**Kick-off: tail-rotor servo**

Our customer makes gyros and supplies them to a large model helicopter brand, which reopens prices every year. The set still lacks its own tail servo. We will supply one: a standard-size digital servo that turns a horn to the angle the gyro commands. Plan on 20,000 a year at a unit cost of €15, tooling included. The cost has to leave room for next year's price talks.

**Performance at 5 V**
- 60° in 0.06 s, unloaded.
- 0.34 N m at stall; 0.7 kg held continuously at a horn ball 15 mm from the axis.
- 60° each way under control. The mechanical end of travel must take the stall torque.
- Rated at 8.5 W; the gyro's output gives 2 A at most.
- No more than 1° of free play at the horn, or the tail hunts.

**It must fit**
- A tray cut-out of 42 × 20.5 mm, with mounting eyes of 4.6 mm on 49.5 × 10 mm for the usual rubber bushes.
- At most 30 mm below the underside of the mounting lugs and 18 mm above it.
- Output axis on the centre line, 10 mm from the middle of the case.
- Existing horns: 25-tooth spline, 5.9 mm over the teeth, 2.6 mm self-tapping screw.
- A three-way plug for 0.64 mm square pins at 2.54 mm pitch, plus in the middle. Control pulses are 3 to 5 V high.

**Use**
- No more than 52 g with its lead, as it rides far from the helicopter's balance point.
- −10 to 45 °C, constant vibration, dust and cut grass. It need not be waterproof.
- 100 hours of flying, correcting all the time.
- Worn gears can be changed without soldering.
- Space for the customer's name on top and a type mark on one side.

Processes and suppliers are open.

## Design

**Speed sets the ratio**

60° in 0.06 s is 1,000°/s, or 167 rpm. The stall torque of 0.34 N m puts 0.34 / 0.015 = 23 N on the horn's ball. The lasting load is 0.7 × 9.81 × 0.015 = 0.10 N m.

At 5 V, 8.5 W allows 1.7 A. A coreless 1717 motor, 17 mm across and 17 long, turns that into 4.2 mN m at stall. It is wound for 21,000 rpm, as 19,000 would leave nothing for the gears' drag at the ratio below. The faster winding gives less torque per ampere: 4.2 mN m takes 1.7 × 21 / 19 = 1.88 A in the motor, but at 4.5 V, which is still 8.5 W. The 1.7 A limit therefore acts on the supply and not on the motor's own current. Its light rotor suits constant reversals. A brushless motor would have no brushes to wear, but it needs a third half-bridge and commutation, which the €15 aim doesn't carry.

The ratio follows, with 2,000 rpm left for the drag: 19,000 / 167 = 114. Taking 92 % efficiency per stage, 72 % in all, stall gives 4.2 × 114.4 × 0.72 = 346 mN m. The motor's lasting 1.4 mN m gives 0.115 N m. Doubling the ratio would double the torque, but 60° would take 0.12 s.

**Four stages, because the tray is narrow**

Three stages would save a gear and a mesh. With a last stage of 2.6 to 1, though, the other two need 6.6 each. A 12-tooth pinion of module 0.3 then drives an 80-tooth wheel 24 mm across, and the cut-out is 20.5 wide.

Four stages fit: 12/44 and 12/48 at module 0.3, 10/30 at 0.45 and 10/26 at 0.6. The largest wheel is 16.6 mm over its tips and clears the case by 0.27 mm. Faces grow with the load: 1.2, 2, 2.9 and 4.4 mm.

At stall the last mesh carries 0.34 / 0.0078 = 44 N at the pitch circle. With a form factor of 0.44, the root stress is 44 / (4.4 × 0.6 × 0.44) = 38 MPa. I estimate about 60 MPa with the notch at the root, against roughly 80 for warm, moist glass-filled polyamide. The two slow stages have 25° teeth, which are thicker at the root.

**Motor and potentiometer side by side**

The motor stands upright under a deck, so that spur gears serve throughout; lying down, it would need a crown or bevel stage. A potentiometer on the output axis reads the angle directly and goes straight to an analogue input. It wears, but it costs little.

The potentiometer is 13 mm across, and the third gear passes within 10.8 − 7.1 = 3.7 mm of the output axis. It can't stand among the gears, so it goes below the deck beside the motor. Its shaft rises through a hollow post, and its blade enters a slot in the output gear.

The post also carries the lower output bearing, which sits inside the output wheel and takes no height of its own. The upper one sits in the top case, 5.8 mm away between centres. With 23 N at the spline's tip and the tooth load in the worst direction, the lower bearing sees about 65 N and the upper 56 N. Only the output gets ball bearings; on the other gears they would add cost, and these run in grease on plain pins.

**Pins held at both ends**

The three idler gears run on two hardened needle rollers of 1.5 mm. The last mesh pushes on the centre pin with 43.6 / cos 25° = 48 N. Held only in the deck, the pin would bend under 48 × 9.2 = 440 N mm, which is 1,330 MPa. Held in the top case too, it sees an estimated 460 MPa. Two moulded dowels line the top case's seats up with those in the deck.

Play starts with the last mesh: 0.08 mm of backlash at 7.8 mm radius is 0.59°. The other meshes add 0.23°. The 0.03 mm in each idler's bore adds 0.44°. The third gear gives 0.32° of this, as it lies between its two meshes and, when it shifts on its pin, also rolls on the pinion that drives it. I estimate 1.3° in all. The 0.08 mm lets the centres close by 0.08 / (2 tan 25°) = 0.086 mm before the teeth bind, and moulded seats need that allowance. That misses the 1°, so the last mesh needs less backlash and the idlers closer bores. With 0.05 mm and 0.02 mm the play would be 0.37 + 0.23 + 0.29 = 0.89°, but the centres could then close by only 0.054 mm. Whether the seats can be moulded that true, and the gears still run freely, has to be worked out with the moulder, and truer moulds cost more.

**Gears: mould what can be moulded**

Machined metal gears would be stronger, but they cost more and add inertia. The first gear is acetal, for low friction at 5,700 rpm. The second, third and output gears are PA6-GF30, as the load grows toward the horn. All are injection moulded, and the three idlers' bores are reamed. Gates sit in recesses, so that their stubs touch nothing.

The motor pinion is brass, turned and hobbed, because it must grip a 1.5 mm shaft with only 0.8 mm of metal under its teeth.

**A case in three mouldings**

The middle case holds the motor and electronics below its deck and the gears above. A top case with the lugs and a bottom cover close it. An aluminium case with the same walls would double the weight of plastic, about 12 g, and take the servo from 46 to 58 g. Glass-filled polyamide stays within 52 g.

All three come from two-plate moulds without slides. For this the lead's opening is split between middle case and cover at their seam. Walls have 0.6° of draft. Four 2 × 28 mm screws run from the cover through the middle case and reach 6.2 mm into the top case.

A lug on the output wheel meets a half ring in the top case at 90° each way, so the potentiometer is never forced past its 220° track. At stall the stop takes 0.34 / 0.006 = 57 N, about 40 MPa on the contact face.

**Board and lead**

The board lies under the potentiometer, whose pins are soldered straight into it. Two foam pads on the cover press it against ledges. It carries the controller and a MOSFET bridge. A 3 V pulse can be too low for a digital input on a 5 V controller, so a comparator reads it. Two wires run to the motor, and the three-core lead leaves through a rubber grommet.

Without a limit the motor would draw 2.1 A at stall and up to twice that in a reversal at full speed, against the gyro's 2 A. A sensing resistor in the supply, ahead of a capacitor that evens out the bridge's pulses, lets the controller hold the draw to 1.7 A. A long stall would overheat the motor, so after a second the controller cuts it back to the lasting 1.4 mN m: a third of the torque, a ninth of the heat and 0.19 A.

**Building it and opening it again**

The motor, with its pinion pressed on, enters from below and is screwed to the deck from above. Pins, idler gears and the output gear with its bearings follow from above, then the top case. The servo is turned over for the potentiometer, the wired board, the grommet, the cover and the four screws. Labels come last.

To change the four plastic gears, the owner draws the four screws and pulls off the top case. The soldered parts stay in the middle case.

**Check against the brief**

- Speed: not shown yet. The gears' drag, still unknown, must stay under 0.42 mN m at the motor; if it is higher, the ratio or the winding must change. Without drag, 21,000 rpm gives 1,101°/s, or 60° in 0.054 s at full speed, which is how servos are usually rated; that leaves 9 % of the speed for the drag. Starting from rest adds to the time. Speed, and torque and power at stall, are to be tested.
- Torque: 0.34 N m at stall and 0.11 N m lasting by calculation, if the gears reach 72 %. This is to be tested, as is tooth strength when warm.
- Travel: met, 60° under control within stops at 90°. The stop's strength is to be tested.
- Supply: met by the controller's limit, 8.5 W and 1.7 A at stall and in a reversal. Reversals take longer for it, which is to be tested, as are the limit's quickness and the motor's heat in a stall.
- Play: missed, an estimated 1.3° against 1°.
- Tray: met in size, 41 × 20.1 mm with the side sticker. The grommet stands out 7 mm, so the case must be tilted in, lead first; this is to be tested.
- Eyes, output axis, spline, horn screw and plug: met as given.
- Height: met, 26.1 mm below the lugs' underside and 15.9 above.
- Mass: an estimated 46 g, to be weighed.
- Temperature, vibration and 100 hours: to be tested. The potentiometer's track and the motor's brushes are the likely limits.
- Dust: to be tested. Tongues cover little more than half of the upper seam, and the output has a 0.2 mm gap round it.
- Gear change: met for the four plastic gears, missed for the motor pinion, which comes out only with the motor and its soldered wires. These need a plug at the board, so that motor and pinion change together; room for it has to be worked out. Refitting the output gear pushes on the potentiometer's shaft; whether its ears and the light press fits survive this is to be tested.
- Markings: met, a name plate on top and a sticker on one side.
- Cost: not costed, so the €15 stays open until parts, moulds and assembly are priced. Moulded gears, slide-free case moulds, the brushed motor, the potentiometer and only two ball bearings serve it.

One more weak spot is the first mesh. Its centre distance depends on the motor's bore and a moulded pin seat, and I expect a few per cent of servos to run with a tooth overlap under 1.2. That stays open: the two seats' position zones, 0.12 mm each, must be narrowed, and how far has to be settled with the moulder before release.

Not yet in the model that follows:
- Less play, the motor's plug and narrower position zones for the first mesh's two seats: these hold up release.

design.py (build123d, millimetres) builds the pieces and their assembly, and ends with product, the parts list, where each made piece names the folder of its shop programs. Its other words: bodies: what moves as one, the first standing still; joins: how the copies of a body hold; joints: a tree, each at 0 in the pose drawn; stops: copies that meet at the end of a range; couples: gears, screws, belts and cables; cables: drawn only; order: each copy with the way it comes from, and how far; show: about six seconds of the product at work; stands: false if it is held, hung or bolted down; mounted: what a wall, door or bench holds; part_of: the larger machine; yearly: how many are made in a year; spec: the ratings, loads, sizes and flows of such a product; drives: what moves each axis; tools: tool points with their payload; tolerances: datums, sizes and fits that matter, by piece. Part 1 of 2:

FILE: design.py
"""Standard-size digital tail-rotor servo: coreless motor, four spur stages, output on two ball bearings.

The servo's own frame: x across the case, y along it toward the output, z from the cover's underside along the output axis.
"""
from math import acos, copysign, cos, pi, radians, sin, tan

from build123d import *


# Case
CASE_W, CASE_L, CASE_H = 20, 41, 36  # width and length at the lower seam
LOWER_SEAM, UPPER_SEAM = 2.6, 23.5
CORNER_R, SEAM_BREAK, EDGE_R = 0.5, 0.15, 0.3
DRAFT = 0.6
SLOPE = tan(radians(DRAFT))
WALL, FLOOR, ROOM_R, ROOT_R = 1.3, 1.2, 0.7, 0.3
BAY_WALL, SOCKET_WALL, COVER_WALL = 1.2, 0.9, 1.4
SKIRT, TONGUE, TONGUE_H, SEAM_PLAY = 0.85, 0.85, 1, 0.1
SIDE_TONGUE, END_TONGUE = 28, 8  # lengths
LEAD_IN, FINE_LEAD_IN = 0.3, 0.15
DOWEL_X, DOWEL_Y, DOWEL_D, DOWEL_L, DOWEL_RIB_T, DOWEL_BOSS_D = 7.6, 3.7, 1.8, 2.5, 2, 3.4

# Interference on the diameter in the moulded seats, which are full bores from ground core pins
PRESS_FIT = 0.04  # the bearings' rings that turn with the output gear
PUSH_FIT = 0.02  # their standing rings, and the potentiometer's blade
PIN_FIT = 0.01  # both ends of the gear pins, and the dowels

# What keeps the first mesh's centre distance: the band of the motor's bore, and the position zones of the two seats and of the gear's bore
NOSE_BAND, SEAT_POSITION, BORE_POSITION = [-0.02, 0.06], 0.12, 0.04

# Top of the case
END_CHAMFER_Y, END_CHAMFER_Z, SIDE_CHAMFER = 3.1, 3.4, 1.4
BOSS_D, BOSS_TOP, BOSS_EDGE_R, SPLINE_HOLE = 13.2, 38, 0.5, 6.3
PLATEAU_D, PLATEAU_W, PLATEAU_H, PLATEAU_EDGE_R = 13.8, 14.6, 0.7, 0.25
PLATEAU_END, PLATEAU_SHOULDER, PLATEAU_BEVEL = 0.1, 4.9, 2.5
GROOVE_L, GROOVE_W, GROOVE_DEPTH, GROOVE_FLANK, GROOVE_PITCH = 15.6, 0.9, 0.35, 15, 1.55
GROOVE_Y, END_GROOVE_Y = -2.6, -16.1
LABEL_W, LABEL_L, LABEL_T, LABEL_Y, LABEL_PLAY = 14.8, 9.4, 0.2, -10.3, 0.3
STICKER_SIZE, STICKER_R, STICKER_T, STICKER_Y, STICKER_Z = 14.2, 3, 0.1, -10.8, 12.4

# Lugs: standard servo mounting, four eyes for rubber bushes on 49.5 x 10; the case swings, lead first, into a tray cut-out of 42 x 20.5
LUG_SPAN, LUG_Z, LUG_T, LUG_R, LUG_ROOT_R = 56, 26.1, 2.4, 0.8, 0.4
EYE_PITCH_X, EYE_PITCH_Y, EYE_D, EYE_SLOT, PRONG_R = 10, 49.5, 4.6, 2.4, 0.4
GUSSET_T, GUSSET_ROOT_H, GUSSET_TIP_H, GUSSET_TIP, GUSSET_R = 1.3, 1.7, 1, 25.8, 0.4

# Case screws
SCREW_X, SCREW_Y, SCREW_D, SCREW_L = 7.1, 17.6, 2, 28
SCREW_HEAD_D, SCREW_HEAD_H, SCREW_POINT = 3.8, 1.66, 1.6
SCREW_PILOT, SCREW_CLEAR, SCREW_HEAD_ROOM, SCREW_SEAT, PILOT_TOP = 1.6, 2.2, 4.1, 1.7, 32
TOP_COLUMN_R, COLUMN_R, COVER_COLUMN_R = 2, 2.2, 3

# Gear stages from the motor on: module, teeth of the pinion, teeth of the wheel
STAGES = [(0.3, 12, 44), (0.3, 12, 48), (0.45, 10, 30), (0.6, 10, 26)]
# Their teeth: pressure angle, shift (pinion out, wheel in) and backlash; the two slow stages have the stronger 25 degree form
TOOTH_FORMS = [(20, 0.35, 0.06), (20, 0.35, 0.05), (25, 0.2, 0.05), (25, 0.2, 0.08)]
PINION_THINNING = [0.03, 0.025, 0.015, 0.015]  # each pinion's share of the backlash; its wheel gives the rest
DEDENDUM, DEEP_DEDENDUM = 1.25, 1.33  # in modules; the first gear's pinion leaves more room for its wheel's wide tips
CENTRES = [module * (pinion + wheel) / 2 for module, pinion, wheel in STAGES]
RATIOS = [wheel / pinion for _, pinion, wheel in STAGES]
OUTPUT_Y = 10
CENTRE_PIN_Y = OUTPUT_Y - CENTRES[3]
END_PIN_Y = CENTRE_PIN_Y - CENTRES[2]
MOTOR_Y = CENTRE_PIN_Y - CENTRES[0]

# Levels in the gearbox
DECK_Z = 18.5
DECK_TOP = DECK_Z + WALL
ROOF_Z = CASE_H - WALL
FIRST_Z, SECOND_Z, THIRD_Z, OUTPUT_Z = 20.1, 22.8, 25.2, 28.5  # undersides of the four wheels
FACE_WIDTHS = [1.2, 2, 2.9, 4.4]
FIRST_HUB_D, FIRST_HUB_TOP, SECOND_TOP, THIRD_TOP, END_FLOAT = 8.6, 22.4, 28.3, 32.9, 0.2
PINION_Z, PINION_W, PINION_LEAD_IN = 19.8, 1.6, 0.1
HOOD_D, HOOD_CEILING, HOOD_TOP, HOOD_MOUTH = 7.2, 21.7, 22.5, 0.6

# The gear pins are needle rollers to DIN 5402-3, whose length (h13) is never over size; the gears are reamed to run on them
PIN_D, GEAR_BORE, PIN_BOSS_D, TOP_BOSS_D, HUB_RECESS_D, TOP_SEAT_L = 1.5, 1.53, 3.4, 3.8, 3.9, 1.9
CENTRE_PIN_Z, CENTRE_PIN_L, CENTRE_BOSS_TOP = 19, 15.8, 21.5
END_PIN_Z, END_PIN_L, END_BOSS_TOP = 22.3, 11.8, 23.8

# Each gear is gated in a recess of its underside, 0.9 or more above all that the gate passes
GATE_WELL_DEPTH = 0.6
FIRST_RECESS_D, FIRST_GATE_R = 7.4, 2.8
SECOND_RECESS_D, SECOND_GATE_R = 10, 3
THIRD_HUB_D, THIRD_RECESS_D, THIRD_RECESS_DEPTH, THIRD_GATE_R = 4.6, 9.6, 1.1, 3.5
OUTPUT_WELL_W, OUTPUT_GATE_R = 1.5, 5.7

# Output: 25-tooth servo spline, 5.9 over the teeth, with the hole for a 2.6 self-tapping horn screw
SPLINE_TEETH, SPLINE_D, SPLINE_ROOT_D, SPLINE_TOP = 25, 5.9, 5.2, 42
SPLINE_CREST, SPLINE_GAP = 0.24, 0.16  # lands, in pitches
HORN_HOLE = 2.2
HORN_HOLE_DEPTH = 6
BEARING_BORE, BEARING_D, BEARING_W = 6, 10, 2.5  # MR106
INNER_RING_D, OUTER_RING_BORE, RING_RELIEF, TOP_BEARING_Z = 7.2, 8.6, 0.2, 34.3
JOURNAL_END_D, WHEEL_ROOM_D = 5.92, 17.1
POST_D, POST_END_D, POST_BORE, POST_RIB_T, POST_RIB_TOP = 6.6, 5.6, 3.5, 1.1, 27.4
STOP_INNER_R, STOP_R, STOP_W, STOP_H, STOP_BEVEL, RUNNING_GAP = 5.3, 6.7, 3, 1.4, 0.5, 0.3
TRAVEL, CONTROL_TRAVEL = 90, 60  # each way to the stops, and each way under control

# Coreless motor 1717 with its stock shaft
MOTOR_D, MOTOR_L, MOTOR_CAP_D, MOTOR_CAP_L = 17, 17, 14, 1.2
MOTOR_NOSE_D, MOTOR_NOSE_L, MOTOR_SHAFT_D = 5, 1, 1.5
PINION_BORE = MOTOR_SHAFT_D - 0.02  # reamed H7, a press fit on the h6 shaft
MOTOR_SCREW_X, MOTOR_SCREW_D, MOTOR_SCREW_L, MOTOR_SCREW_CLEAR, MOTOR_THREAD_DEPTH = 6, 1.6, 3, 1.8, 2.5
MOTOR_SCREW_HEAD_D, MOTOR_SCREW_HEAD_H, MOTOR_SCREW_POINT = 3.2, 1.3, 0.2
MOTOR_TAG_X, MOTOR_TAG_END, MOTOR_TAG_Z, MOTOR_TAG_W, MOTOR_TAG_T = 2.5, 7.8, 0.4, 1.4, 0.3
NOSE_PLAY, SOCKET_D, WIRE_NOTCH_W, WIRE_NOTCH_H = 0.02, 17.6, 9, 2.4
MOTOR_BACK = DECK_Z - MOTOR_L

# Potentiometer
POT_D, POT_H, POT_PLATE, POT_BUSH_D, POT_BUSH_L = 13, 6, 1.2, 4, 5
POT_SHAFT_D, POT_BLADE_T, POT_SLOT_L, POT_SLOT_DEPTH, POT_SHAFT_TOP = 3, 1.6, 3.6, 3, 33.7
POT_EAR_X, POT_EAR_Y, POT_EAR_D, POT_SCREW_L = 6.3, 4, 4, 6
POT_PIN_D, POT_PIN_PITCH, POT_PIN_Y, POT_PIN_END = 0.7, 2.5, 16.8, 6.2
UNIT_PLAY = 0.04
POT_BACK = DECK_Z - POT_H

# Board
BOARD_W, BOARD_Y0, BOARD_Y1, BOARD_T, BOARD_Z = 16.8, 1.4, 18.9, 1, 7
BOARD_NOTCH_X, BOARD_NOTCH_Y, BOARD_NOTCH_R = 4.5, 15, 2.5
LEDGE_YS, LEDGE_T, LEDGE_X = (7.6, 13.2), 1.1, 7.5
COVER_TONGUE_T, COVER_END_TONGUE = 1, 6
FOAM_W, FOAM_T, FOAM_SQUEEZE = 3, 2, 0.6
FOAM_L, FOAM_Y = LEDGE_YS[1] - LEDGE_YS[0] + LEDGE_T, sum(LEDGE_YS) / 2
FOAM_X, FOAM_Z = (CASE_W - FOAM_W) / 2 - BAY_WALL - SEAM_PLAY, BOARD_Z + FOAM_SQUEEZE - FOAM_T
LEAD_PAD_Y, LEAD_PAD_PITCH, MOTOR_PAD_Y, WIRE_HOLE = 12.8, 2.2, 3.2, 0.9
MOTOR_WIRE_D = 0.8

# Lead, grommet and plug
CORE_D = 1.2
FLANGE_W, FLANGE_H, FLANGE_T, FLANGE_R = 6.6, 4.4, 1.4, 0.5
BOOT_W, BOOT_H, BOOT_L, BOOT_R, BOOT_TAPER = 5.7, 3.3, 5.6, 1.2, 2.5
NOTCH_W, NOTCH_H, NECK_SQUEEZE, KEEPER_T = 5.3, 2.8, 0.5, 1
PLUG_W, PLUG_T, PLUG_L, PLUG_PITCH = 7.9, 2.6, 14.5, 2.54  # three-way servo plug for 0.64 square pins
PLUG_KEY, PLUG_GRIP_H, PLUG_GRIP_L = 0.5, 0.3, 1.4
LATCH_Z, LATCH_W, WINDOW_Z, WINDOW_L = 5.5, 1.1, 8.4, 1.4
CONTACT_W, CONTACT_Z, CONTACT_L, PLUG_PIN, PLUG_PIN_L = 1.7, 3, 10.5, 0.64, 5

BASE = (Align.CENTER, Align.CENTER, Align.MIN)
BEYOND_Y = (Align.CENTER, Align.MIN)
SIDES = (-1, 1)
SCREW_PLACES = [(i * SCREW_X, j * SCREW_Y) for j in SIDES for i in SIDES]
DOWEL_PLACES = [(i * DOWEL_X, DOWEL_Y) for i in SIDES]
MOTOR_SCREW_PLACES = [(i * MOTOR_SCREW_X, MOTOR_Y) for i in SIDES]
POT_SCREW_PLACES = [(i * POT_EAR_X, POT_EAR_Y) for i in SIDES]
POT_PIN_PLACES = [(i * POT_PIN_PITCH, POT_PIN_Y) for i in (-1, 0, 1)]
LEAD_PAD_PLACES = [(i * LEAD_PAD_PITCH, LEAD_PAD_Y) for i in (-1, 0, 1)]
MOTOR_PAD_PLACES = [(i * MOTOR_TAG_X, MOTOR_PAD_Y) for i in SIDES]


def level(z):
    return Plane.XY.offset(z)


def drawn_in(z):
    """How far the draft has drawn the case's walls in at height z."""
    return abs(z - LOWER_SEAM) * SLOPE


def case_outline(z, inset=0.0):
    """The case's outline at height z, or a line that runs inset inside it."""
    off = drawn_in(z) + inset
    with BuildSketch(level(z)) as outline:
        RectangleRounded(CASE_W - 2 * off, CASE_L - 2 * off, CORNER_R)
    return outline.sketch


def case_room(z, inset, column_r):
    """The room inside the walls at height z, between the four screw columns."""
    side, end = (size / 2 - drawn_in(z) - inset for size in (CASE_W, CASE_L))
    with BuildSketch(level(z)) as room:
        Rectangle(2 * side, 2 * end)
        with Locations(*[(x + copysign(CASE_W / 2, x), y + copysign(CASE_W / 2, y)) for x, y in SCREW_PLACES]):
            RectangleRounded(CASE_W + 2 * column_r, CASE_W + 2 * column_r, column_r, mode=Mode.SUBTRACT)
        fillet([v for v in room.vertices() if abs(v.X) > side - 0.01 or abs(v.Y) > end - 0.01], ROOM_R)
    return room.sketch


def pocket(mouth, depth):
    """The room that a core leaves behind the sketch mouth: drafted, and rounded at its floor."""
    with BuildPart() as room:
        extrude(mouth, amount=depth)
        draft(room.faces().sort_by(Axis.Z)[1:-1], level(mouth.bounding_box().min.Z), copysign(DRAFT, depth))
        fillet(room.edges().group_by(Axis.Z)[-1 if depth > 0 else 0], ROOT_R)
    return room.part


def turned(*corners):
    """A solid of revolution about z from the corners (radius, z) of its section."""
    with BuildPart() as solid:
        with BuildSketch(Plane.XZ):
            with BuildLine():
                Polyline(*corners, close=True)
            make_face()
        revolve(axis=Axis.Z)
    return solid.part


def cored_hole(d, mouth, floor, lead_in=LEAD_IN, slope=0.0):
    """A hole with a lead-in at its mouth; it has the diameter d at its floor."""
    r = d / 2 + abs(floor - mouth) * slope
    return turned((0, mouth), (r + lead_in, mouth), (r, mouth + copysign(lead_in, floor - mouth)), (d / 2, floor), (0, floor))


def post(d, root, tip, root_r=0.0):
    """A round boss with draft, of diameter d at its tip, and with a radius at its root if one is given."""
    foot, rise = d / 2 + abs(tip - root) * SLOPE, copysign(root_r, tip - root)
    with BuildPart() as boss:
        with BuildSketch(Plane.XZ):
            with BuildLine():
                Polyline((foot + root_r, root), (0, root), (0, tip), (d / 2, tip), (foot, root + rise))
                if root_r:
                    RadiusArc((foot, root + rise), (foot + root_r, root), -rise)
            make_face()
        revolve(axis=Axis.Z)
    return boss.part


def journal(d, root, tip, end_d):
    """A plain round seat without draft, with a lead-in down to end_d at its tip."""
    return turned((0, root), (d / 2, root), (d / 2, tip - copysign(LEAD_IN, tip - root)), (end_d / 2, tip), (0, tip))


def polar(r, angle):
    return r * cos(angle), r * sin(angle)


def gear_outline(module, teeth, pressure_angle, shift, thinning, first_tooth, dedendum=DEDENDUM):
    """Involute teeth, each flank in two arcs, with round roots; the first one points at the angle first_tooth."""
    pressure = radians(pressure_angle)
    pitch = module * teeth / 2
    base, tip, root = pitch * cos(pressure), pitch + module * (1 + shift), pitch - module * (dedendum - shift)
    foot = max(base, root + module / 4)
    lower, upper = ([foot + (tip - foot) * part for part in parts] for parts in ((0, 0.1, 0.3), (0.3, 0.6, 1)))

    def half(r):
        roll = acos(base / r)
        return (pi / 2 + 2 * shift * tan(pressure) - thinning / module) / teeth + tan(pressure) - pressure - tan(roll) + roll

    step = 2 * pi / teeth
    with BuildSketch() as outline:
        with BuildLine():
            for a in (radians(first_tooth) + k * step for k in range(teeth)):
                for side in SIDES:
                    for radii in (lower, upper):
                        ThreePointArc(*[polar(r, a + side * half(r)) for r in radii])
                ThreePointArc(*[polar(tip, a + k * half(tip)) for k in (-1, 0, 1)])
                ThreePointArc(polar(foot, a + half(foot)), polar(root, a + step / 2), polar(foot, a + step - half(foot)))
        make_face()
    return outline.sketch


def pinion_outline(stage, toward, dedendum=DEDENDUM):
    """The pinion of a stage, a tooth toward its wheel."""
    module, teeth, _ = STAGES[stage]
    pressure_angle, shift, _ = TOOTH_FORMS[stage]
    return gear_outline(module, teeth, pressure_angle, shift, PINION_THINNING[stage], toward, dedendum)


def wheel_outline(stage, toward):
    """The wheel of a stage, a gap toward its pinion."""
    module, _, teeth = STAGES[stage]
    pressure_angle, shift, backlash = TOOTH_FORMS[stage]
    return gear_outline(module, teeth, pressure_angle, -shift, backlash - PINION_THINNING[stage], toward + 180 / teeth)


def chamfered_top(outline, inset=0.0, edge_r=0.0):
    """The sketch outline drawn up to the chamfered top of the case, or to a roof that lies inset under it."""
    top, ease = CASE_H - inset, inset / 2
    side, end = (size / 2 - drawn_in(CASE_H) - inset for size in (CASE_W, CASE_L))
    with BuildPart() as body:
        extrude(outline, amount=top - outline.bounding_box().min.Z, taper=DRAFT)
        for plane, half, run, rise in ((Plane.XZ, side, SIDE_CHAMFER - ease, SIDE_CHAMFER - ease),
                                       (Plane.YZ, end, END_CHAMFER_Y - ease, END_CHAMFER_Z - ease)):
            with BuildSketch(plane):
                with BuildLine():
                    Polyline((half - run, top), (half + run, top), (half + run, top - 2 * rise), close=True)
                make_face()
                mirror(about=Plane.YZ)
            extrude(amount=CASE_L, both=True, mode=Mode.SUBTRACT)
        if edge_r:
            fillet(body.edges().filter_by_position(Axis.Z, top - END_CHAMFER_Z - edge_r, BOSS_TOP), edge_r)
    return body.part


def gusset():
    """The rib on the lug toward +y, rounded along its back and over its tip."""
    lug_top, root = LUG_Z + LUG_T, (CASE_L - WALL) / 2
    with BuildPart() as rib:
        with BuildSketch(Plane.YZ):
            with BuildLine():
                Polyline((root, lug_top), (GUSSET_TIP, lug_top), (GUSSET_TIP - EDGE_R, lug_top + GUSSET_TIP_H), (root, lug_top + GUSSET_ROOT_H), close=True)
            make_face()
        extrude(amount=GUSSET_T / 2, both=True)
        fillet([e for e in rib.edges() if e.center().Z > lug_top + 0.01 and e.center().Y > root + 0.01], GUSSET_R)
    return rib.part


def lug_root():
    """The blends above and under the lug toward +y, between the case's corners."""
    wall, height = CASE_L / 2 - drawn_in(CASE_H), LUG_T + 2 * LUG_ROOT_R
    with BuildPart() as blends:
        with BuildSketch(Plane.YZ):
            with Locations((wall + LUG_ROOT_R, LUG_Z + LUG_T / 2)):
                Rectangle(2 * LUG_ROOT_R, height, align=(Align.MAX, Align.CENTER))
                with GridLocations(0, height, 1, 2):
                    Circle(LUG_ROOT_R, mode=Mode.SUBTRACT)
        extrude(amount=CASE_W / 2 - drawn_in(CASE_H) - CORNER_R, both=True)
    return blends.part


def make_top_case():
    lug_w, plateau_top = CASE_W - 2 * drawn_in(LUG_Z), CASE_H + PLATEAU_H
    wheel_top, bearing_top = OUTPUT_Z + FACE_WIDTHS[3], TOP_BEARING_Z + BEARING_W + END_FLOAT
    with BuildPart() as case:
        # Lugs with open eyes
        with BuildSketch(level(LUG_Z)) as lugs:
            RectangleRounded(lug_w, LUG_SPAN, LUG_R)
            with GridLocations(EYE_PITCH_X, EYE_PITCH_Y, 2, 2):
                Circle(EYE_D / 2, mode=Mode.SUBTRACT)
            with GridLocations(EYE_PITCH_X, LUG_SPAN, 2, 2):
                Rectangle(EYE_SLOT, LUG_SPAN - EYE_PITCH_Y, mode=Mode.SUBTRACT)
            fillet([v for v in lugs.vertices() if abs(abs(abs(v.X) - EYE_PITCH_X / 2) - EYE_SLOT / 2) < 0.01], PRONG_R)
        extrude(amount=LUG_T)
        draft(case.faces().sort_by(Axis.Z)[1:-1], level(LUG_Z), DRAFT)

        # Chamfered body, the skirt under the lugs, and the lugs' blends and gussets
        add(chamfered_top(case_outline(LUG_Z), edge_r=EDGE_R))
        extrude(case_outline(LUG_Z), amount=UPPER_SEAM - LUG_Z, taper=DRAFT)
        chamfer(case.edges().group_by(Axis.Z)[0], SEAM_BREAK)
        with PolarLocations(0, 2):
            add(lug_root())
            add(gusset())

        # Plateau and bearing boss
        with BuildSketch(level(CASE_H)):
            with BuildLine():
                side, neck = PLATEAU_W / 2, PLATEAU_SHOULDER + PLATEAU_BEVEL
                Polyline((0, PLATEAU_END), (side, PLATEAU_END), (side, PLATEAU_SHOULDER), (side - PLATEAU_BEVEL, neck), (0, neck))
                mirror(about=Plane.YZ)
            make_face()
            with Locations((0, OUTPUT_Y)):
                Circle(PLATEAU_D / 2)
        extrude(amount=PLATEAU_H)
        fillet(case.edges().group_by(Axis.Z)[-1], PLATEAU_EDGE_R)
        with Locations((0, OUTPUT_Y)):
            add(post(BOSS_D, plateau_top, BOSS_TOP))
        fillet(case.edges().group_by(Axis.Z)[-1], BOSS_EDGE_R)

        # Cross grooves and the recess for the name plate
        with BuildSketch(level(CASE_H)):
            with Locations(*[(0, GROOVE_Y + k * GROOVE_PITCH) for k in (-1, 0, 1)], (0, END_GROOVE_Y)):
                SlotOverall(GROOVE_L, GROOVE_W)
        extrude(amount=-GROOVE_DEPTH, taper=GROOVE_FLANK, mode=Mode.SUBTRACT)
        with BuildSketch(level(CASE_H)):
            with Locations((0, LABEL_Y)):
                RectangleRounded(LABEL_W + LABEL_PLAY, LABEL_L + LABEL_PLAY, EDGE_R)
        extrude(amount=-LABEL_T, mode=Mode.SUBTRACT)

        # Gear room, widened round the output wheel, and rebates for the middle case's tongues
        add(chamfered_top(case_room(UPPER_SEAM, WALL, TOP_COLUMN_R), WALL, ROOT_R), mode=Mode.SUBTRACT)
        with Locations((0, OUTPUT_Y)):
            add(post(WHEEL_ROOM_D, UPPER_SEAM, wheel_top + RUNNING_GAP), mode=Mode.SUBTRACT)
        with BuildSketch(level(UPPER_SEAM)):
            off = drawn_in(UPPER_SEAM) + SKIRT
            Rectangle(CASE_W - 2 * off, SIDE_TONGUE + 2 * SEAM_PLAY)
            Rectangle(END_TONGUE + 2 * SEAM_PLAY, CASE_L - 2 * off)
        extrude(amount=TONGUE_H + 2 * SEAM_PLAY, mode=Mode.SUBTRACT)

        # Two dowels on ribs, between the output and the centre pin, put the upper seats in line with the lower ones
        with BuildSketch(level(UPPER_SEAM)):
            with Locations((DOWEL_X, DOWEL_Y)):
                Circle(DOWEL_RIB_T / 2)
                Rectangle(CASE_W / 2 - SKIRT - DOWEL_X, DOWEL_RIB_T, align=(Align.MIN, Align.CENTER))
            mirror(about=Plane.YZ)
        extrude(amount=ROOF_Z - UPPER_SEAM, taper=-DRAFT)
        with Locations(*DOWEL_PLACES):
            add(journal(DOWEL_D + PIN_FIT, UPPER_SEAM, UPPER_SEAM - DOWEL_L, DOWEL_D - 2 * LEAD_IN))

        # Half ring that ends the output's travel, and the bearing seat
        with BuildSketch(level(ROOF_Z)):
            with Locations((0, OUTPUT_Y)):
                Circle(STOP_R)
                Circle(STOP_INNER_R, mode=Mode.SUBTRACT)
            with Locations((0, OUTPUT_Y - STOP_W / 2)):
                Rectangle(CASE_W, CASE_W, align=BEYOND_Y, mode=Mode.SUBTRACT)
        extrude(amount=wheel_top + RUNNING_GAP - ROOF_Z)
        with Locations((0, OUTPUT_Y)):
            add(cored_hole(BEARING_D - PUSH_FIT, ROOF_Z, bearing_top), mode=Mode.SUBTRACT)
        with Locations((0, OUTPUT_Y, bearing_top)):
            Cylinder(OUTER_RING_BORE / 2, RING_RELIEF, align=BASE, mode=Mode.SUBTRACT)
            Cylinder(SPLINE_HOLE / 2, BOSS_TOP - bearing_top, align=BASE, mode=Mode.SUBTRACT)

        # Bosses that grip the gear pins' tops, the long one behind a wider guide bore, and pilot holes for the case screws
        end_seat = END_PIN_Z + END_PIN_L + END_FLOAT - TOP_SEAT_L
        for y, gear_top, seat in ((CENTRE_PIN_Y, THIRD_TOP, THIRD_TOP + END_FLOAT), (END_PIN_Y, SECOND_TOP, end_seat)):
            with Locations((0, y)):
                add(post(TOP_BOSS_D, ROOF_Z, gear_top + END_FLOAT, ROOT_R))
                add(cored_hole(PIN_D - PIN_FIT, seat, seat + TOP_SEAT_L, FINE_LEAD_IN), mode=Mode.SUBTRACT)
        with Locations((0, END_PIN_Y)):
            add(cored_hole(PIN_D - PIN_FIT + 2 * FINE_LEAD_IN, SECOND_TOP + END_FLOAT, end_seat, FINE_LEAD_IN, SLOPE), mode=Mode.SUBTRACT)
        with Locations(*SCREW_PLACES):
            add(cored_hole(SCREW_PILOT, UPPER_SEAM, PILOT_TOP, slope=SLOPE), mode=Mode.SUBTRACT)
    return case.part


def bay(toward):
    """The mouth of the motor's bay (-1) or of the electronics bay (1); a curved wall round the motor parts them."""
    with BuildSketch(level(LOWER_SEAM)) as mouth:
        add(Pos(0, 0, -LOWER_SEAM) * case_room(LOWER_SEAM, BAY_WALL, COLUMN_R))
        with Locations((0, MOTOR_Y)):
            Rectangle(CASE_W, CASE_L, align=(Align.CENTER, Align.MAX if toward > 0 else Align.MIN), mode=Mode.SUBTRACT)
        if toward > 0:
            with Locations((0, MOTOR_Y)):
                Circle(SOCKET_D / 2 + SOCKET_WALL, mode=Mode.SUBTRACT)
            fillet(mouth.vertices().group_by(Axis.Y)[0], ROOM_R)
        else:
            with BuildLine():
                arc = CenterArc((0, MOTOR_Y), SOCKET_D / 2, 0, 180)
                Line(arc @ 1, arc @ 0)
            make_face()
    return mouth.sketch


def grommet_notch():
    with BuildPart() as notch:
        with Locations((0, CASE_L / 2, LOWER_SEAM)):
            Box(NOTCH_W, 4 * WALL, NOTCH_H)
    return notch.part


def post_rib(reach):
    """A gusset along x from the bearing post down to the tub's wall."""
    with BuildPart() as rib:
        with BuildSketch(Plane.XZ):
            with BuildLine():
                Polyline((0, DECK_TOP), (reach, DECK_TOP), (reach, UPPER_SEAM - LEAD_IN), (POST_D / 2 - LEAD_IN, POST_RIB_TOP), (0, POST_RIB_TOP), close=True)
            make_face()
        extrude(amount=POST_RIB_T / 2, both=True)
        draft(rib.faces().filter_by(Axis.Y), level(DECK_TOP), DRAFT)
    return rib.part


def make_middle_case():
    ear_z, board_top, wall_x = POT_BACK + POT_PLATE, BOARD_Z + BOARD_T, CASE_W / 2 - WALL / 2
    tub_inset = SKIRT + SEAM_PLAY + TONGUE
    module, _, teeth = STAGES[0]
    first_wheel_r = module * (teeth / 2 + 1 - TOOTH_FORMS[0][1])
    with BuildPart() as case:
        extrude(case_outline(LOWER_SEAM), amount=UPPER_SEAM - LOWER_SEAM, taper=DRAFT)
        chamfer(case.edges().group_by(Axis.Z)[0] + case.edges().group_by(Axis.Z)[-1], SEAM_BREAK)

        # Motor bay and electronics bay under the deck, with notches for the motor's wires and the grommet
        for toward in SIDES:
            add(pocket(bay(toward), DECK_Z - LOWER_SEAM), mode=Mode.SUBTRACT)
        with Locations((0, MOTOR_Y + SOCKET_D / 2, LOWER_SEAM)):
            Box(WIRE_NOTCH_W, WIRE_NOTCH_W, WIRE_NOTCH_H, align=BASE, mode=Mode.SUBTRACT)
        add(grommet_notch(), mode=Mode.SUBTRACT)

        # Bosses for the potentiometer's ears, and ledges for the board
        with BuildSketch(level(DECK_Z)):
            with Locations((POT_EAR_X, POT_EAR_Y)):
                Circle(POT_EAR_D / 2)
                Rectangle(wall_x - POT_EAR_X, POT_EAR_D, align=(Align.MIN, Align.CENTER))
            mirror(about=Plane.YZ)
        extrude(amount=ear_z - DECK_Z, taper=DRAFT)
        with Locations(*POT_SCREW_PLACES):
            add(cored_hole(SCREW_PILOT, ear_z, POT_BACK + POT_SCREW_L + 0.5, slope=SLOPE), mode=Mode.SUBTRACT)
        with BuildSketch(level(DECK_Z)):
            with Locations(*[(LEDGE_X, y) for y in LEDGE_YS]):
                Rectangle(wall_x - LEDGE_X, LEDGE_T, align=(Align.MIN, Align.CENTER))
            mirror(about=Plane.YZ)
        extrude(amount=board_top - DECK_Z, taper=DRAFT)

        # Gear tub above the deck, with tongues that shut the seam against dust
        with BuildSketch(level(UPPER_SEAM)):
            off = drawn_in(UPPER_SEAM) + SKIRT + SEAM_PLAY
            Rectangle(CASE_W - 2 * off, SIDE_TONGUE)
            Rectangle(END_TONGUE, CASE_L - 2 * off)
            Rectangle(CASE_W - 2 * (off + TONGUE), SIDE_TONGUE, mode=Mode.SUBTRACT)
            Rectangle(END_TONGUE, CASE_L - 2 * (off + TONGUE), mode=Mode.SUBTRACT)
            with Locations((0, DOWEL_Y)):
                Rectangle(CASE_W, DOWEL_RIB_T + 2 * RUNNING_GAP, mode=Mode.SUBTRACT)
        extrude(amount=TONGUE_H)
        chamfer(case.edges().group_by(Axis.Z)[-1], SEAM_BREAK)
        add(pocket(case_room(UPPER_SEAM, tub_inset, COLUMN_R), DECK_TOP - UPPER_SEAM), mode=Mode.SUBTRACT)

        # Sockets for the top case's dowels
        with Locations(*DOWEL_PLACES):
            add(post(DOWEL_BOSS_D, DECK_TOP, UPPER_SEAM))
            add(cored_hole(DOWEL_D, UPPER_SEAM, DECK_TOP, FINE_LEAD_IN), mode=Mode.SUBTRACT)

        # Hood over the motor pinion, open toward the first gear; it carries the end pin, and its straight bore centres the motor's nose
        with BuildSketch(level(DECK_TOP)):
            with Locations((0, MOTOR_Y)):
                Circle(HOOD_D / 2)
            with Locations((0, CENTRE_PIN_Y)):
                Circle(first_wheel_r + RUNNING_GAP, mode=Mode.SUBTRACT)
            with Locations((0, MOTOR_Y + HOOD_MOUTH)):
                Rectangle(CASE_W, CASE_W, align=BEYOND_Y, mode=Mode.SUBTRACT)
            with Locations((0, END_PIN_Y)):
                Circle(HUB_RECESS_D / 2)
        extrude(amount=HOOD_TOP - DECK_TOP, taper=DRAFT)
        with Locations((0, MOTOR_Y)):
            add(cored_hole(MOTOR_NOSE_D + NOSE_PLAY, DECK_Z, HOOD_CEILING), mode=Mode.SUBTRACT)
        with Locations(*[(x, y, DECK_Z) for x, y in MOTOR_SCREW_PLACES]):
            Cylinder(MOTOR_SCREW_CLEAR / 2, WALL, align=BASE, mode=Mode.SUBTRACT)

        # Seats that the gear pins are pressed into, down to the floor
        for y, root, top, floor in ((CENTRE_PIN_Y, DECK_TOP, CENTRE_BOSS_TOP, CENTRE_PIN_Z), (END_PIN_Y, HOOD_TOP, END_BOSS_TOP, END_PIN_Z)):
            with Locations((0, y)):
                add(post(PIN_BOSS_D, root, top))
                add(cored_hole(PIN_D - PIN_FIT, top, floor, FINE_LEAD_IN), mode=Mode.SUBTRACT)

        # Hollow post for the lower bearing, braced to three walls; the potentiometer's bush centres in its straight lower bore
        with Locations((0, OUTPUT_Y)):
            add(post(POST_D, DECK_TOP, OUTPUT_Z, ROOT_R))
            add(journal(BEARING_BORE + PUSH_FIT, OUTPUT_Z, OUTPUT_Z + BEARING_W - END_FLOAT, POST_END_D))
            for turn, reach in ((0, CASE_W / 2), (90, CASE_L / 2 - OUTPUT_Y), (180, CASE_W / 2)):
                add(post_rib(reach - tub_inset), rotation=(0, 0, turn))
            add(cored_hole(POT_BUSH_D, DECK_Z, DECK_Z + POT_BUSH_L + END_FLOAT), mode=Mode.SUBTRACT)
            add(post(POST_BORE, DECK_Z, OUTPUT_Z + BEARING_W), mode=Mode.SUBTRACT)

        # Screw holes, each cored from both ends
        with Locations(*SCREW_PLACES):
            for mouth in (LOWER_SEAM, UPPER_SEAM):
                add(cored_hole(SCREW_CLEAR, mouth, (LOWER_SEAM + UPPER_SEAM) / 2, FINE_LEAD_IN, SLOPE), mode=Mode.SUBTRACT)
    return case.part


def make_bottom_cover():
    tongue_inset = BAY_WALL + SEAM_PLAY + COVER_TONGUE_T / 2
    with BuildPart() as cover:
        extrude(case_outline(LOWER_SEAM), amount=-LOWER_SEAM, taper=DRAFT)
        fillet(cover.edges().group_by(Axis.Z)[0], EDGE_R)
        chamfer(cover.edges().group_by(Axis.Z)[-1], SEAM_BREAK)
        add(pocket(case_room(LOWER_SEAM, COVER_WALL, COVER_COLUMN_R), FLOOR - LOWER_SEAM), mode=Mode.SUBTRACT)
        add(grommet_notch(), mode=Mode.SUBTRACT)

        # Two channel-shaped tongues locate the cover and carry the foam pads; a short one enters the motor's bay
        with BuildSketch(level(FLOOR)):
            with Locations((FOAM_X, FOAM_Y)):
                Rectangle(FOAM_W, FOAM_L)
            with Locations((FOAM_X - COVER_TONGUE_T, FOAM_Y)):
                Rectangle(FOAM_W, FOAM_L - 2 * COVER_TONGUE_T, mode=Mode.SUBTRACT)
            mirror(about=Plane.YZ)
        extrude(amount=FOAM_Z - FLOOR, taper=DRAFT)
        chamfer(cover.edges().group_by(Axis.Z)[-1], SEAM_BREAK)
        with BuildSketch(level(FLOOR)):
            with Locations((0, tongue_inset - CASE_L / 2)):
                Rectangle(COVER_END_TONGUE, COVER_TONGUE_T)
        extrude(amount=LOWER_SEAM + TONGUE_H - FLOOR, taper=DRAFT)

        # Seats of the case screws
        with Locations(*SCREW_PLACES):
            Cylinder(SCREW_HEAD_ROOM / 2, SCREW_SEAT, align=BASE, mode=Mode.SUBTRACT)
            add(cored_hole(SCREW_CLEAR, SCREW_SEAT, LOWER_SEAM, FINE_LEAD_IN), mode=Mode.SUBTRACT)
    return cover.part


def make_motor_pinion():
    # Pressed on flush with the shaft's tip, while an anvil backs the shaft's rear end
    with BuildPart() as pinion:
        extrude(pinion_outline(0, 90), amount=PINION_W)
        add(cored_hole(PINION_BORE, 0, PINION_W, PINION_LEAD_IN), mode=Mode.SUBTRACT)
    return pinion.part


def make_first_gear(bore=GEAR_BORE):
    # Lowest gear on the centre pin; the recess in its hub bears on the deck's boss
    with BuildPart() as gear:
        extrude(wheel_outline(0, -90), amount=FACE_WIDTHS[0])
        Cylinder(FIRST_HUB_D / 2, FIRST_HUB_TOP - FIRST_Z, align=BASE)
        extrude(pinion_outline(1, -90, DEEP_DEDENDUM), amount=THIRD_Z - FIRST_Z)
        Cylinder(FIRST_RECESS_D / 2, GATE_WELL_DEPTH, align=BASE, mode=Mode.SUBTRACT)
        Cylinder(HUB_RECESS_D / 2, CENTRE_BOSS_TOP - FIRST_Z, align=BASE, mode=Mode.SUBTRACT)
        add(cored_hole(bore, CENTRE_BOSS_TOP - FIRST_Z, THIRD_Z - FIRST_Z, FINE_LEAD_IN), mode=Mode.SUBTRACT)
    return gear.part


def make_second_gear(bore=GEAR_BORE):
    # Runs on the end pin; its recessed web bears on the boss of the motor pinion's hood
    with BuildPart() as gear:
        extrude(wheel_outline(1, 90), amount=FACE_WIDTHS[1])
        extrude(pinion_outline(2, 90), amount=SECOND_TOP - SECOND_Z)
        Cylinder(SECOND_RECESS_D / 2, END_BOSS_TOP - SECOND_Z, align=BASE, mode=Mode.SUBTRACT)
        add(cored_hole(bore, END_BOSS_TOP - SECOND_Z, SECOND_TOP - SECOND_Z, FINE_LEAD_IN), mode=Mode.SUBTRACT)
    return gear.part


def make_third_gear(bore=GEAR_BORE):
    # Upper gear on the centre pin; its web is recessed round the hub, which runs on the first gear
    with BuildPart() as gear:
        extrude(wheel_outline(2, -90), amount=FACE_WIDTHS[2])
        extrude(pinion_outline(3, 90), amount=THIRD_TOP - THIRD_Z)
        with BuildSketch():
            Circle(THIRD_RECESS_D / 2)
            Circle(THIRD_HUB_D / 2, mode=Mode.SUBTRACT)
        extrude(amount=THIRD_RECESS_DEPTH, mode=Mode.SUBTRACT)
        add(cored_hole(bore, 0, THIRD_TOP - THIRD_Z, FINE_LEAD_IN), mode=Mode.SUBTRACT)
    return gear.part


def stop_lug():
    """The lug on the output wheel; its bevel passes under the sloping roof."""
    with BuildPart() as lug:
        add(turned((STOP_INNER_R, 0), (STOP_R, 0), (STOP_R, STOP_H - STOP_BEVEL), (STOP_R - STOP_BEVEL, STOP_H), (STOP_INNER_R, STOP_H)))
        Box(STOP_W, CASE_W, STOP_H, align=(Align.CENTER, Align.MIN, Align.MIN), mode=Mode.INTERSECT)
    return lug.part


def output_well():
    with BuildSketch() as well:
        SlotCenterPoint((OUTPUT_GATE_R / 2, 0), (OUTPUT_GATE_R, 0), OUTPUT_WELL_W)
    return well.sketch


def make_output_gear():
    width, top = FACE_WIDTHS[3], SPLINE_TOP - OUTPUT_Z
    shoulder = TOP_BEARING_Z - OUTPUT_Z
    journal_top, web_z = shoulder + BEARING_W, BEARING_W + RING_RELIEF
    step = 2 * pi / SPLINE_TEETH
    tooth = [(SPLINE_D, i * SPLINE_CREST / 2) for i in SIDES] + [(SPLINE_ROOT_D, (1 + i * SPLINE_GAP) / 2) for i in SIDES]
    with BuildPart() as gear:
        # Spline, with a lead-in for the horn
        with BuildSketch(level(journal_top)):
            with BuildLine():
                Polyline(*[polar(d / 2, pi / 2 + (k + part) * step) for k in range(SPLINE_TEETH) for d, part in tooth], close=True)
            make_face()
        extrude(amount=top - journal_top)
        add(turned((SPLINE_D / 2 - LEAD_IN, top), (SPLINE_D, top), (SPLINE_D, top - SPLINE_D / 2 - LEAD_IN)), mode=Mode.SUBTRACT)

        # Wheel, shoulder and journal for the top bearing, and the stop lug
        extrude(wheel_outline(3, -90), amount=width)
        add(turned((0, width), (INNER_RING_D / 2 + LEAD_IN, width), (INNER_RING_D / 2, shoulder), (0, shoulder)))
        add(journal(BEARING_BORE + PRESS_FIT, shoulder, journal_top, JOURNAL_END_D))
        with Locations((0, 0, width)):
            add(stop_lug())

        # Pilot hole for the horn's screw
        add(cored_hole(HORN_HOLE, top, top - HORN_HOLE_DEPTH, FINE_LEAD_IN, SLOPE), mode=Mode.SUBTRACT)

        # Seat of the lower bearing, and the gate's well in its rim, clear of the teeth that work under control
        add(cored_hole(BEARING_D - PRESS_FIT, 0, BEARING_W), mode=Mode.SUBTRACT)
        Cylinder(OUTER_RING_BORE / 2, web_z, align=BASE, mode=Mode.SUBTRACT)
        extrude(output_well(), amount=GATE_WELL_DEPTH, mode=Mode.SUBTRACT)

        # Slot for the potentiometer's blade: snug on the flats, so that it turns without play, but free along the slot and at the floor
        with BuildSketch(level(web_z)):
            Rectangle(POT_SLOT_L, POT_BLADE_T - PUSH_FIT)
        extrude(amount=POT_SLOT_DEPTH, mode=Mode.SUBTRACT)
        with BuildSketch(level(web_z)):
            Rectangle(POT_SLOT_L + 2 * LEAD_IN, POT_BLADE_T - PUSH_FIT + 2 * LEAD_IN)
        extrude(amount=LEAD_IN, taper=45, mode=Mode.SUBTRACT)
    return gear.part


def lead_passage(z):
    with BuildSketch(level(z)) as passage:
        SlotOverall(3 * CORE_D, CORE_D)
    return passage.sketch


def make_grommet():
    """Along z from the case's outer face."""
    with BuildPart() as grommet:
        with BuildSketch():
            RectangleRounded(FLANGE_W, FLANGE_H, FLANGE_R)
        extrude(amount=FLANGE_T)
        with BuildSketch(level(FLANGE_T)):
            RectangleRounded(BOOT_W, BOOT_H, BOOT_R)
        extrude(amount=BOOT_L, taper=BOOT_TAPER)

        # The case squeezes the neck on the lead; the keeper bears on the wall from inside
        with BuildSketch():
            Rectangle(NOTCH_W, NOTCH_H + NECK_SQUEEZE)
        extrude(amount=-WALL)
        with BuildSketch(level(-WALL)):
            with Locations((0, NOTCH_H / 2)):
                RectangleRounded(FLANGE_W, (NOTCH_H + FLANGE_H) / 2, FLANGE_R, align=(Align.CENTER, Align.MAX))
        extrude(amount=-KEEPER_T)
        extrude(lead_passage(0), amount=FLANGE_T + BOOT_L, both=True, mode=Mode.SUBTRACT)
    return grommet.part


def board_outline():
    with BuildSketch() as outline:
        with Locations((0, BOARD_Y0)):
            Rectangle(BOARD_W, BOARD_Y1 - BOARD_Y0, align=BEYOND_Y)
        with Locations(*[(i * (BOARD_NOTCH_X + BOARD_W / 2), BOARD_NOTCH_Y + BOARD_W / 2) for i in SIDES]):
            RectangleRounded(BOARD_W, BOARD_W, BOARD_NOTCH_R, mode=Mode.SUBTRACT)
        fillet([v for v in outline.vertices() if abs(v.X) > BOARD_W / 2 - 0.01 or v.Y > BOARD_Y1 - 0.01], CORNER_R)
    return outline.sketch


def make_board():
    # Controller and motor bridge
    with BuildPart() as board:
        extrude(board_outline(), amount=BOARD_T)
        with Locations(*POT_PIN_PLACES, *LEAD_PAD_PLACES, *MOTOR_PAD_PLACES):
            Hole(WIRE_HOLE / 2)
    return board.part


def make_foam_pad():
    # Drawn at its free height; squeezed by the cover, it keeps the board on its ledges
    with BuildPart() as pad:
        with BuildSketch():
            RectangleRounded(FOAM_W, FOAM_L, CORNER_R)
        extrude(amount=FOAM_T)
    return pad.part


def make_name_plate():
    with BuildPart() as plate:
        with BuildSketch():
            RectangleRounded(LABEL_W, LABEL_L, EDGE_R)
        extrude(amount=LABEL_T)
    return plate.part


def make_side_sticker():
    with BuildPart() as sticker:
        with BuildSketch():
            RectangleRounded(STICKER_SIZE, STICKER_SIZE, STICKER_R)
        extrude(amount=STICKER_T)
    return sticker.part


def make_motor():
    # Can, nose, end cap and solder tags; the cap leaves the shaft's rear end open, and the mounting face is z = 0
    can = MOTOR_CAP_L - MOTOR_L
    with BuildPart() as motor:
        add(turned((0, MOTOR_NOSE_L), (MOTOR_NOSE_D / 2, MOTOR_NOSE_L), (MOTOR_NOSE_D / 2, 0), (MOTOR_D / 2 - LEAD_IN, 0),
                   (MOTOR_D / 2, -LEAD_IN), (MOTOR_D / 2, can), (MOTOR_CAP_D / 2, can), (MOTOR_CAP_D / 2, -MOTOR_L), (0, -MOTOR_L)))
        with Locations(*[(i * MOTOR_TAG_X, 0, MOTOR_TAG_Z - MOTOR_L) for i in SIDES]):
            Box(MOTOR_TAG_W, MOTOR_TAG_END, MOTOR_TAG_T, align=(Align.CENTER, Align.MIN, Align.CENTER))
        Hole((MOTOR_SHAFT_D + UNIT_PLAY) / 2)
        with Locations(*[(i * MOTOR_SCREW_X, 0, -MOTOR_THREAD_DEPTH) for i in SIDES]):
            Cylinder(MOTOR_SCREW_D / 2, MOTOR_THREAD_DEPTH, align=BASE, mode=Mode.SUBTRACT)
    return motor.part


def make_motor_rotor():
    with BuildPart() as rotor:
        with Locations((0, 0, -MOTOR_L)):
            Cylinder(MOTOR_SHAFT_D / 2, PINION_Z + PINION_W - MOTOR_BACK, align=BASE)
        chamfer(rotor.edges().sort_by(Axis.Z)[-1], FINE_LEAD_IN)
    return rotor.part


def make_potentiometer():
    # Body, bush, back plate with two ears, and three pins; the front face, z = 0, bears on the deck
    ears = [(x, y - OUTPUT_Y) for x, y in POT_SCREW_PLACES]
    with BuildPart() as pot:
        add(turned((0, POT_BUSH_L), (POT_BUSH_D / 2 - LEAD_IN, POT_BUSH_L), (POT_BUSH_D / 2, POT_BUSH_L - LEAD_IN),
                   (POT_BUSH_D / 2, 0), (POT_D / 2, 0), (POT_D / 2, -POT_H), (0, -POT_H)))
        with BuildSketch(level(-POT_H)):
            for x, y in ears:
                SlotCenterPoint((x / 2, y / 2), (x, y), POT_EAR_D)
            Rectangle(3 * POT_PIN_PITCH, POT_PIN_Y - OUTPUT_Y + POT_PIN_D, align=BEYOND_Y)
            with Locations(*ears):
                Circle(SCREW_CLEAR / 2, mode=Mode.SUBTRACT)
        extrude(amount=POT_PLATE)
        with BuildSketch(level(-POT_H)):
            with Locations(*[(x, y - OUTPUT_Y) for x, y in POT_PIN_PLACES]):
                Circle(POT_PIN_D / 2)
        extrude(amount=POT_PIN_END - POT_BACK)
        with Locations((0, 0, POT_PLATE - POT_H)):
            Cylinder((POT_SHAFT_D + UNIT_PLAY) / 2, POT_H + POT_BUSH_L, align=BASE, mode=Mode.SUBTRACT)
    return pot.part


def make_potentiometer_shaft():
    # It ends in a blade between two flats
    top = POT_SHAFT_TOP - DECK_Z
    with BuildPart() as shaft:
        add(turned((0, POT_PLATE - POT_H), (POT_SHAFT_D / 2, POT_PLATE - POT_H), (POT_SHAFT_D / 2, top - LEAD_IN),
                   (POT_SHAFT_D / 2 - LEAD_IN, top), (0, top)))
        with Locations(*[(0, i * (POT_BLADE_T + POT_SHAFT_D) / 2, top - POT_SLOT_DEPTH) for i in SIDES]):
            Box(POT_SHAFT_D, POT_SHAFT_D, POT_SLOT_DEPTH, align=BASE, mode=Mode.SUBTRACT)
    return shaft.part


def make_bearing_inner_ring():
    with BuildPart() as ring:
        Cylinder(INNER_RING_D / 2, BEARING_W, align=BASE)
        Hole(BEARING_BORE / 2)
    return ring.part


def make_bearing_outer_ring():
    with BuildPart() as ring:
        Cylinder(BEARING_D / 2, BEARING_W, align=BASE)
        Hole(OUTER_RING_BORE / 2)
        with Locations((0, 0, LEAD_IN)):
            Cylinder(OUTER_RING_BORE / 2, BEARING_W - 2 * LEAD_IN, align=BASE)
        Hole((INNER_RING_D + UNIT_PLAY) / 2)
    return ring.part


def gear_pin(length):
    with BuildPart() as pin:
        Cylinder(PIN_D / 2, length, align=BASE)
        chamfer(pin.edges().filter_by(GeomType.CIRCLE), PIN_D / 10)
    return pin.part


def make_centre_pin():
    return gear_pin(CENTRE_PIN_L)


def make_end_pin():
    return gear_pin(END_PIN_L)


def pan_screw(d, length, head_d, head_h, point):
    """A pan-head screw with a cross recess; the head bears at z = 0."""
    with BuildPart() as screw:
        add(turned((0, head_h), (head_d / 2, head_h), (head_d / 2, 0), (d / 2, 0),
                   (d / 2, point - length), (max(d / 2 - point / 2, 0.2), -length), (0, -length)))
        fillet(screw.edges().group_by(Axis.Z)[-1], head_h / 2)
        with BuildSketch(level(head_h)):
            Rectangle(head_d / 2, d / 4)
            Rectangle(d / 4, head_d / 2)
        extrude(amount=-head_h / 2, mode=Mode.SUBTRACT)
    return screw.part


def make_case_screw():
    return pan_screw(SCREW_D, SCREW_L, SCREW_HEAD_D, SCREW_HEAD_H, SCREW_POINT)


def make_potentiometer_screw():
    return pan_screw(SCREW_D, POT_SCREW_L, SCREW_HEAD_D, SCREW_HEAD_H, SCREW_POINT)


def make_motor_screw():
    return pan_screw(MOTOR_SCREW_D, MOTOR_SCREW_L, MOTOR_SCREW_HEAD_D, MOTOR_SCREW_HEAD_H, MOTOR_SCREW_POINT)


def make_plug():
    """Along z from the face where the cores enter; two chamfers key it, and the latches look toward -y."""
    with BuildPart() as plug:
        Box(PLUG_W, PLUG_T, PLUG_L, align=BASE)
        chamfer(plug.edges().filter_by(Axis.Z).group_by(Axis.Y)[-1], PLUG_KEY)
        with Locations((0, PLUG_T / 2, 0)):
            Box(PLUG_W, 2 * PLUG_GRIP_H, PLUG_GRIP_L, align=BASE)
        with GridLocations(PLUG_PITCH, 0, 3, 1):
            Box(CONTACT_W, CONTACT_W, CONTACT_Z + CONTACT_L, align=BASE, mode=Mode.SUBTRACT)
            Box(PLUG_PIN + LEAD_IN, PLUG_PIN + LEAD_IN, PLUG_L, align=BASE, mode=Mode.SUBTRACT)
            with Locations(*[(i * (CONTACT_W + LATCH_W) / 4, -PLUG_T / 2, LATCH_Z) for i in SIDES]):
                Box((CONTACT_W - LATCH_W) / 2, PLUG_T, WINDOW_Z - LATCH_Z, align=BASE, mode=Mode.SUBTRACT)
        with Locations((0, -PLUG_T / 2, WINDOW_Z)):
            Box(2 * PLUG_PITCH + CONTACT_W, PLUG_T - CONTACT_W, WINDOW_L, align=BASE, mode=Mode.SUBTRACT)
    return plug.part


def make_plug_contact():
    with BuildPart() as contact:
        Box(CONTACT_W, CONTACT_W, CONTACT_L, align=BASE)
        with Locations((0, 0, CONTACT_L - PLUG_PIN_L)):
            Box(PLUG_PIN, PLUG_PIN, PLUG_PIN_L, align=BASE, mode=Mode.SUBTRACT)
    return contact.part


LEAN = 16.3
STAND = Rot(90 - LEAN, 0, 0)

SERVO = Pos(0, 0, -(STAND * Pos(0, -LUG_SPAN / 2, LUG_Z)).position.Z) * STAND
PLUG_POSE = Pos(8, -0.2, -26) * Rot(145, 0, 0) * Rot(0, -2, 180)
PLUG_LIFT = -min((SERVO * PLUG_POSE * Pos(i * PLUG_W / 2, -PLUG_T / 2, PLUG_L)).position.Z for i in SIDES)
PLUG = Pos(0, 0, PLUG_LIFT) * SERVO * PLUG_POSE

# The flat lead is three round cores side by side
LEAD_COURSE = [(-0.5, 29.5, -0.5), (-2, 27.5, -5.5), (-3.5, 22.5, -12.5), (-3, 16, -18.5), (-3, 10.5, -25.5), (-3, 6.5, -29), (-1, 6, -26),
               (-0.5, 8.5, -21), (-1.5, 15, -14.5), (-4, 19.5, -11), (-6, 22.5, -9), (-7, 25.5, -6.5), (-5.5, 26.5, -3), (-3.5, 26, -2.5),
               (-2, 24, -4.5), (0.5, 21, -7.5), (2, 18.5, -9.5), (4, 14.5, -12.5), (5.5, 11, -15.5), (6.5, 7, -18), (7.5, 3.5, -20.5)]
LEAD_BEND_R, LEAD_STEP, TWIST_L, MOTOR_WIRE_R = 4.2, 1.5, 32, 3
TIE_AT, TIE_AXIS, TIE_RADII, TIE_D = (-0.7, 16, -14), (0.2, -0.75, -0.6), (6.8, 3.3), 1.4
TIE_ACROSS = (0.9, -0.16, 0.5)
TIE_LOOP = [(6, 17.5, -10), (7.5, 15.5, -13.5), (8, 13.5, -17), (8, 12, -18), (8.5, 12, -15.5), (8.5, 13.5, -12), (7.5, 16, -9.5), (7, 17.5, -7.5)]


def at(x, y, z):
    """A point of the servo's frame in the room."""
    return list((SERVO * Pos(x, y, z)).position)


def way(x, y, z):
    """A direction of the servo's frame in the room."""
    return list((STAND * Pos(x, y, z)).position)


def cable(d, finish, points):
    """A cable on the case through points of the servo's frame."""
    points = [Vector(p) for p in points]
    ways = [(points[min(k + 1, len(points) - 1)] - points[max(k - 1, 0)]).normalized() for k in range(len(points))]
    return {"d": d, "finish": finish, "through": [["case", at(*p), way(*w)] for p, w in zip(points, ways)]}


def lead_core(side, finish):
    """One core of the flat lead, from its pad on the board through the grommet to its socket in the plug."""
    turns = [k * pi / 8 for k in range(5)]
    inside = [(side * LEAD_PAD_PITCH, LEAD_PAD_Y, BOARD_Z)]
    inside += [(side * (CORE_D + (LEAD_PAD_PITCH - CORE_D) * cos(a) ** 2), LEAD_PAD_Y + LEAD_BEND_R * (1 - cos(a)), LOWER_SEAM + LEAD_BEND_R * (1 - sin(a))) for a in turns]
    inside += [(side * CORE_D, CASE_L / 2 + y, LOWER_SEAM) for y in (-2 * WALL, 0, BOOT_L / 2)]
    plug = SERVO.inverse() * PLUG
    into_plug = (plug * Pos(0, 0, 1)).position - plug.position
    course = Spline(*[(0, CASE_L / 2 + FLANGE_T + BOOT_L + y, LOWER_SEAM) for y in (-1, 0)], *LEAD_COURSE, plug.position - into_plug, plug.position)
    count, outside = round(course.length / LEAD_STEP), []
    for k in range(count + 1):
        point, along, left = course @ (k / count), course % (k / count), course.length * (1 - k / count)
        twist, spread = max(1 - left / TWIST_L, 0), max(1 - 5 * left / TWIST_L, 0)
        across = (Vector(1, 0, 0) - along * along.X).normalized().rotate(Axis((0, 0, 0), along), -180 * sin(twist * pi / 2) ** 2)
        outside.append(point + across * side * (CORE_D + (PLUG_PITCH - CORE_D) * sin(spread * pi / 2) ** 2))
    return cable(CORE_D, finish, [*inside, *outside, outside[-1] + into_plug * CONTACT_Z])


def motor_wire(side, finish):
    # From a tag of the motor, under the socket's wall, up to its pad on the board
    x, z = side * MOTOR_TAG_X, MOTOR_BACK + MOTOR_TAG_Z
    bend = [(x, MOTOR_PAD_Y - MOTOR_WIRE_R * (1 - sin(a)), z + MOTOR_WIRE_R * (1 - cos(a))) for a in (k * pi / 8 for k in range(5))]
    return cable(MOTOR_WIRE_D, finish, [(x, MOTOR_Y + MOTOR_TAG_END, z), (x, MOTOR_PAD_Y - MOTOR_WIRE_R - MOTOR_WIRE_D, z), *bend, (x, MOTOR_PAD_Y, BOARD_Z)])


def twist_tie():
    round_lead = Plane(TIE_AT, z_dir=TIE_AXIS, x_dir=TIE_ACROSS)
    turns = [round_lead.from_local_coords((TIE_RADII[0] * cos(k * pi / 5), TIE_RADII[1] * sin(k * pi / 5), TIE_D * (k / 10 - 1.5))) for k in range(20)]
    return cable(TIE_D, "black plastic", [*turns, *TIE_LOOP])


FRONT, BACK = way(0, 0, 1), way(0, 0, -1)
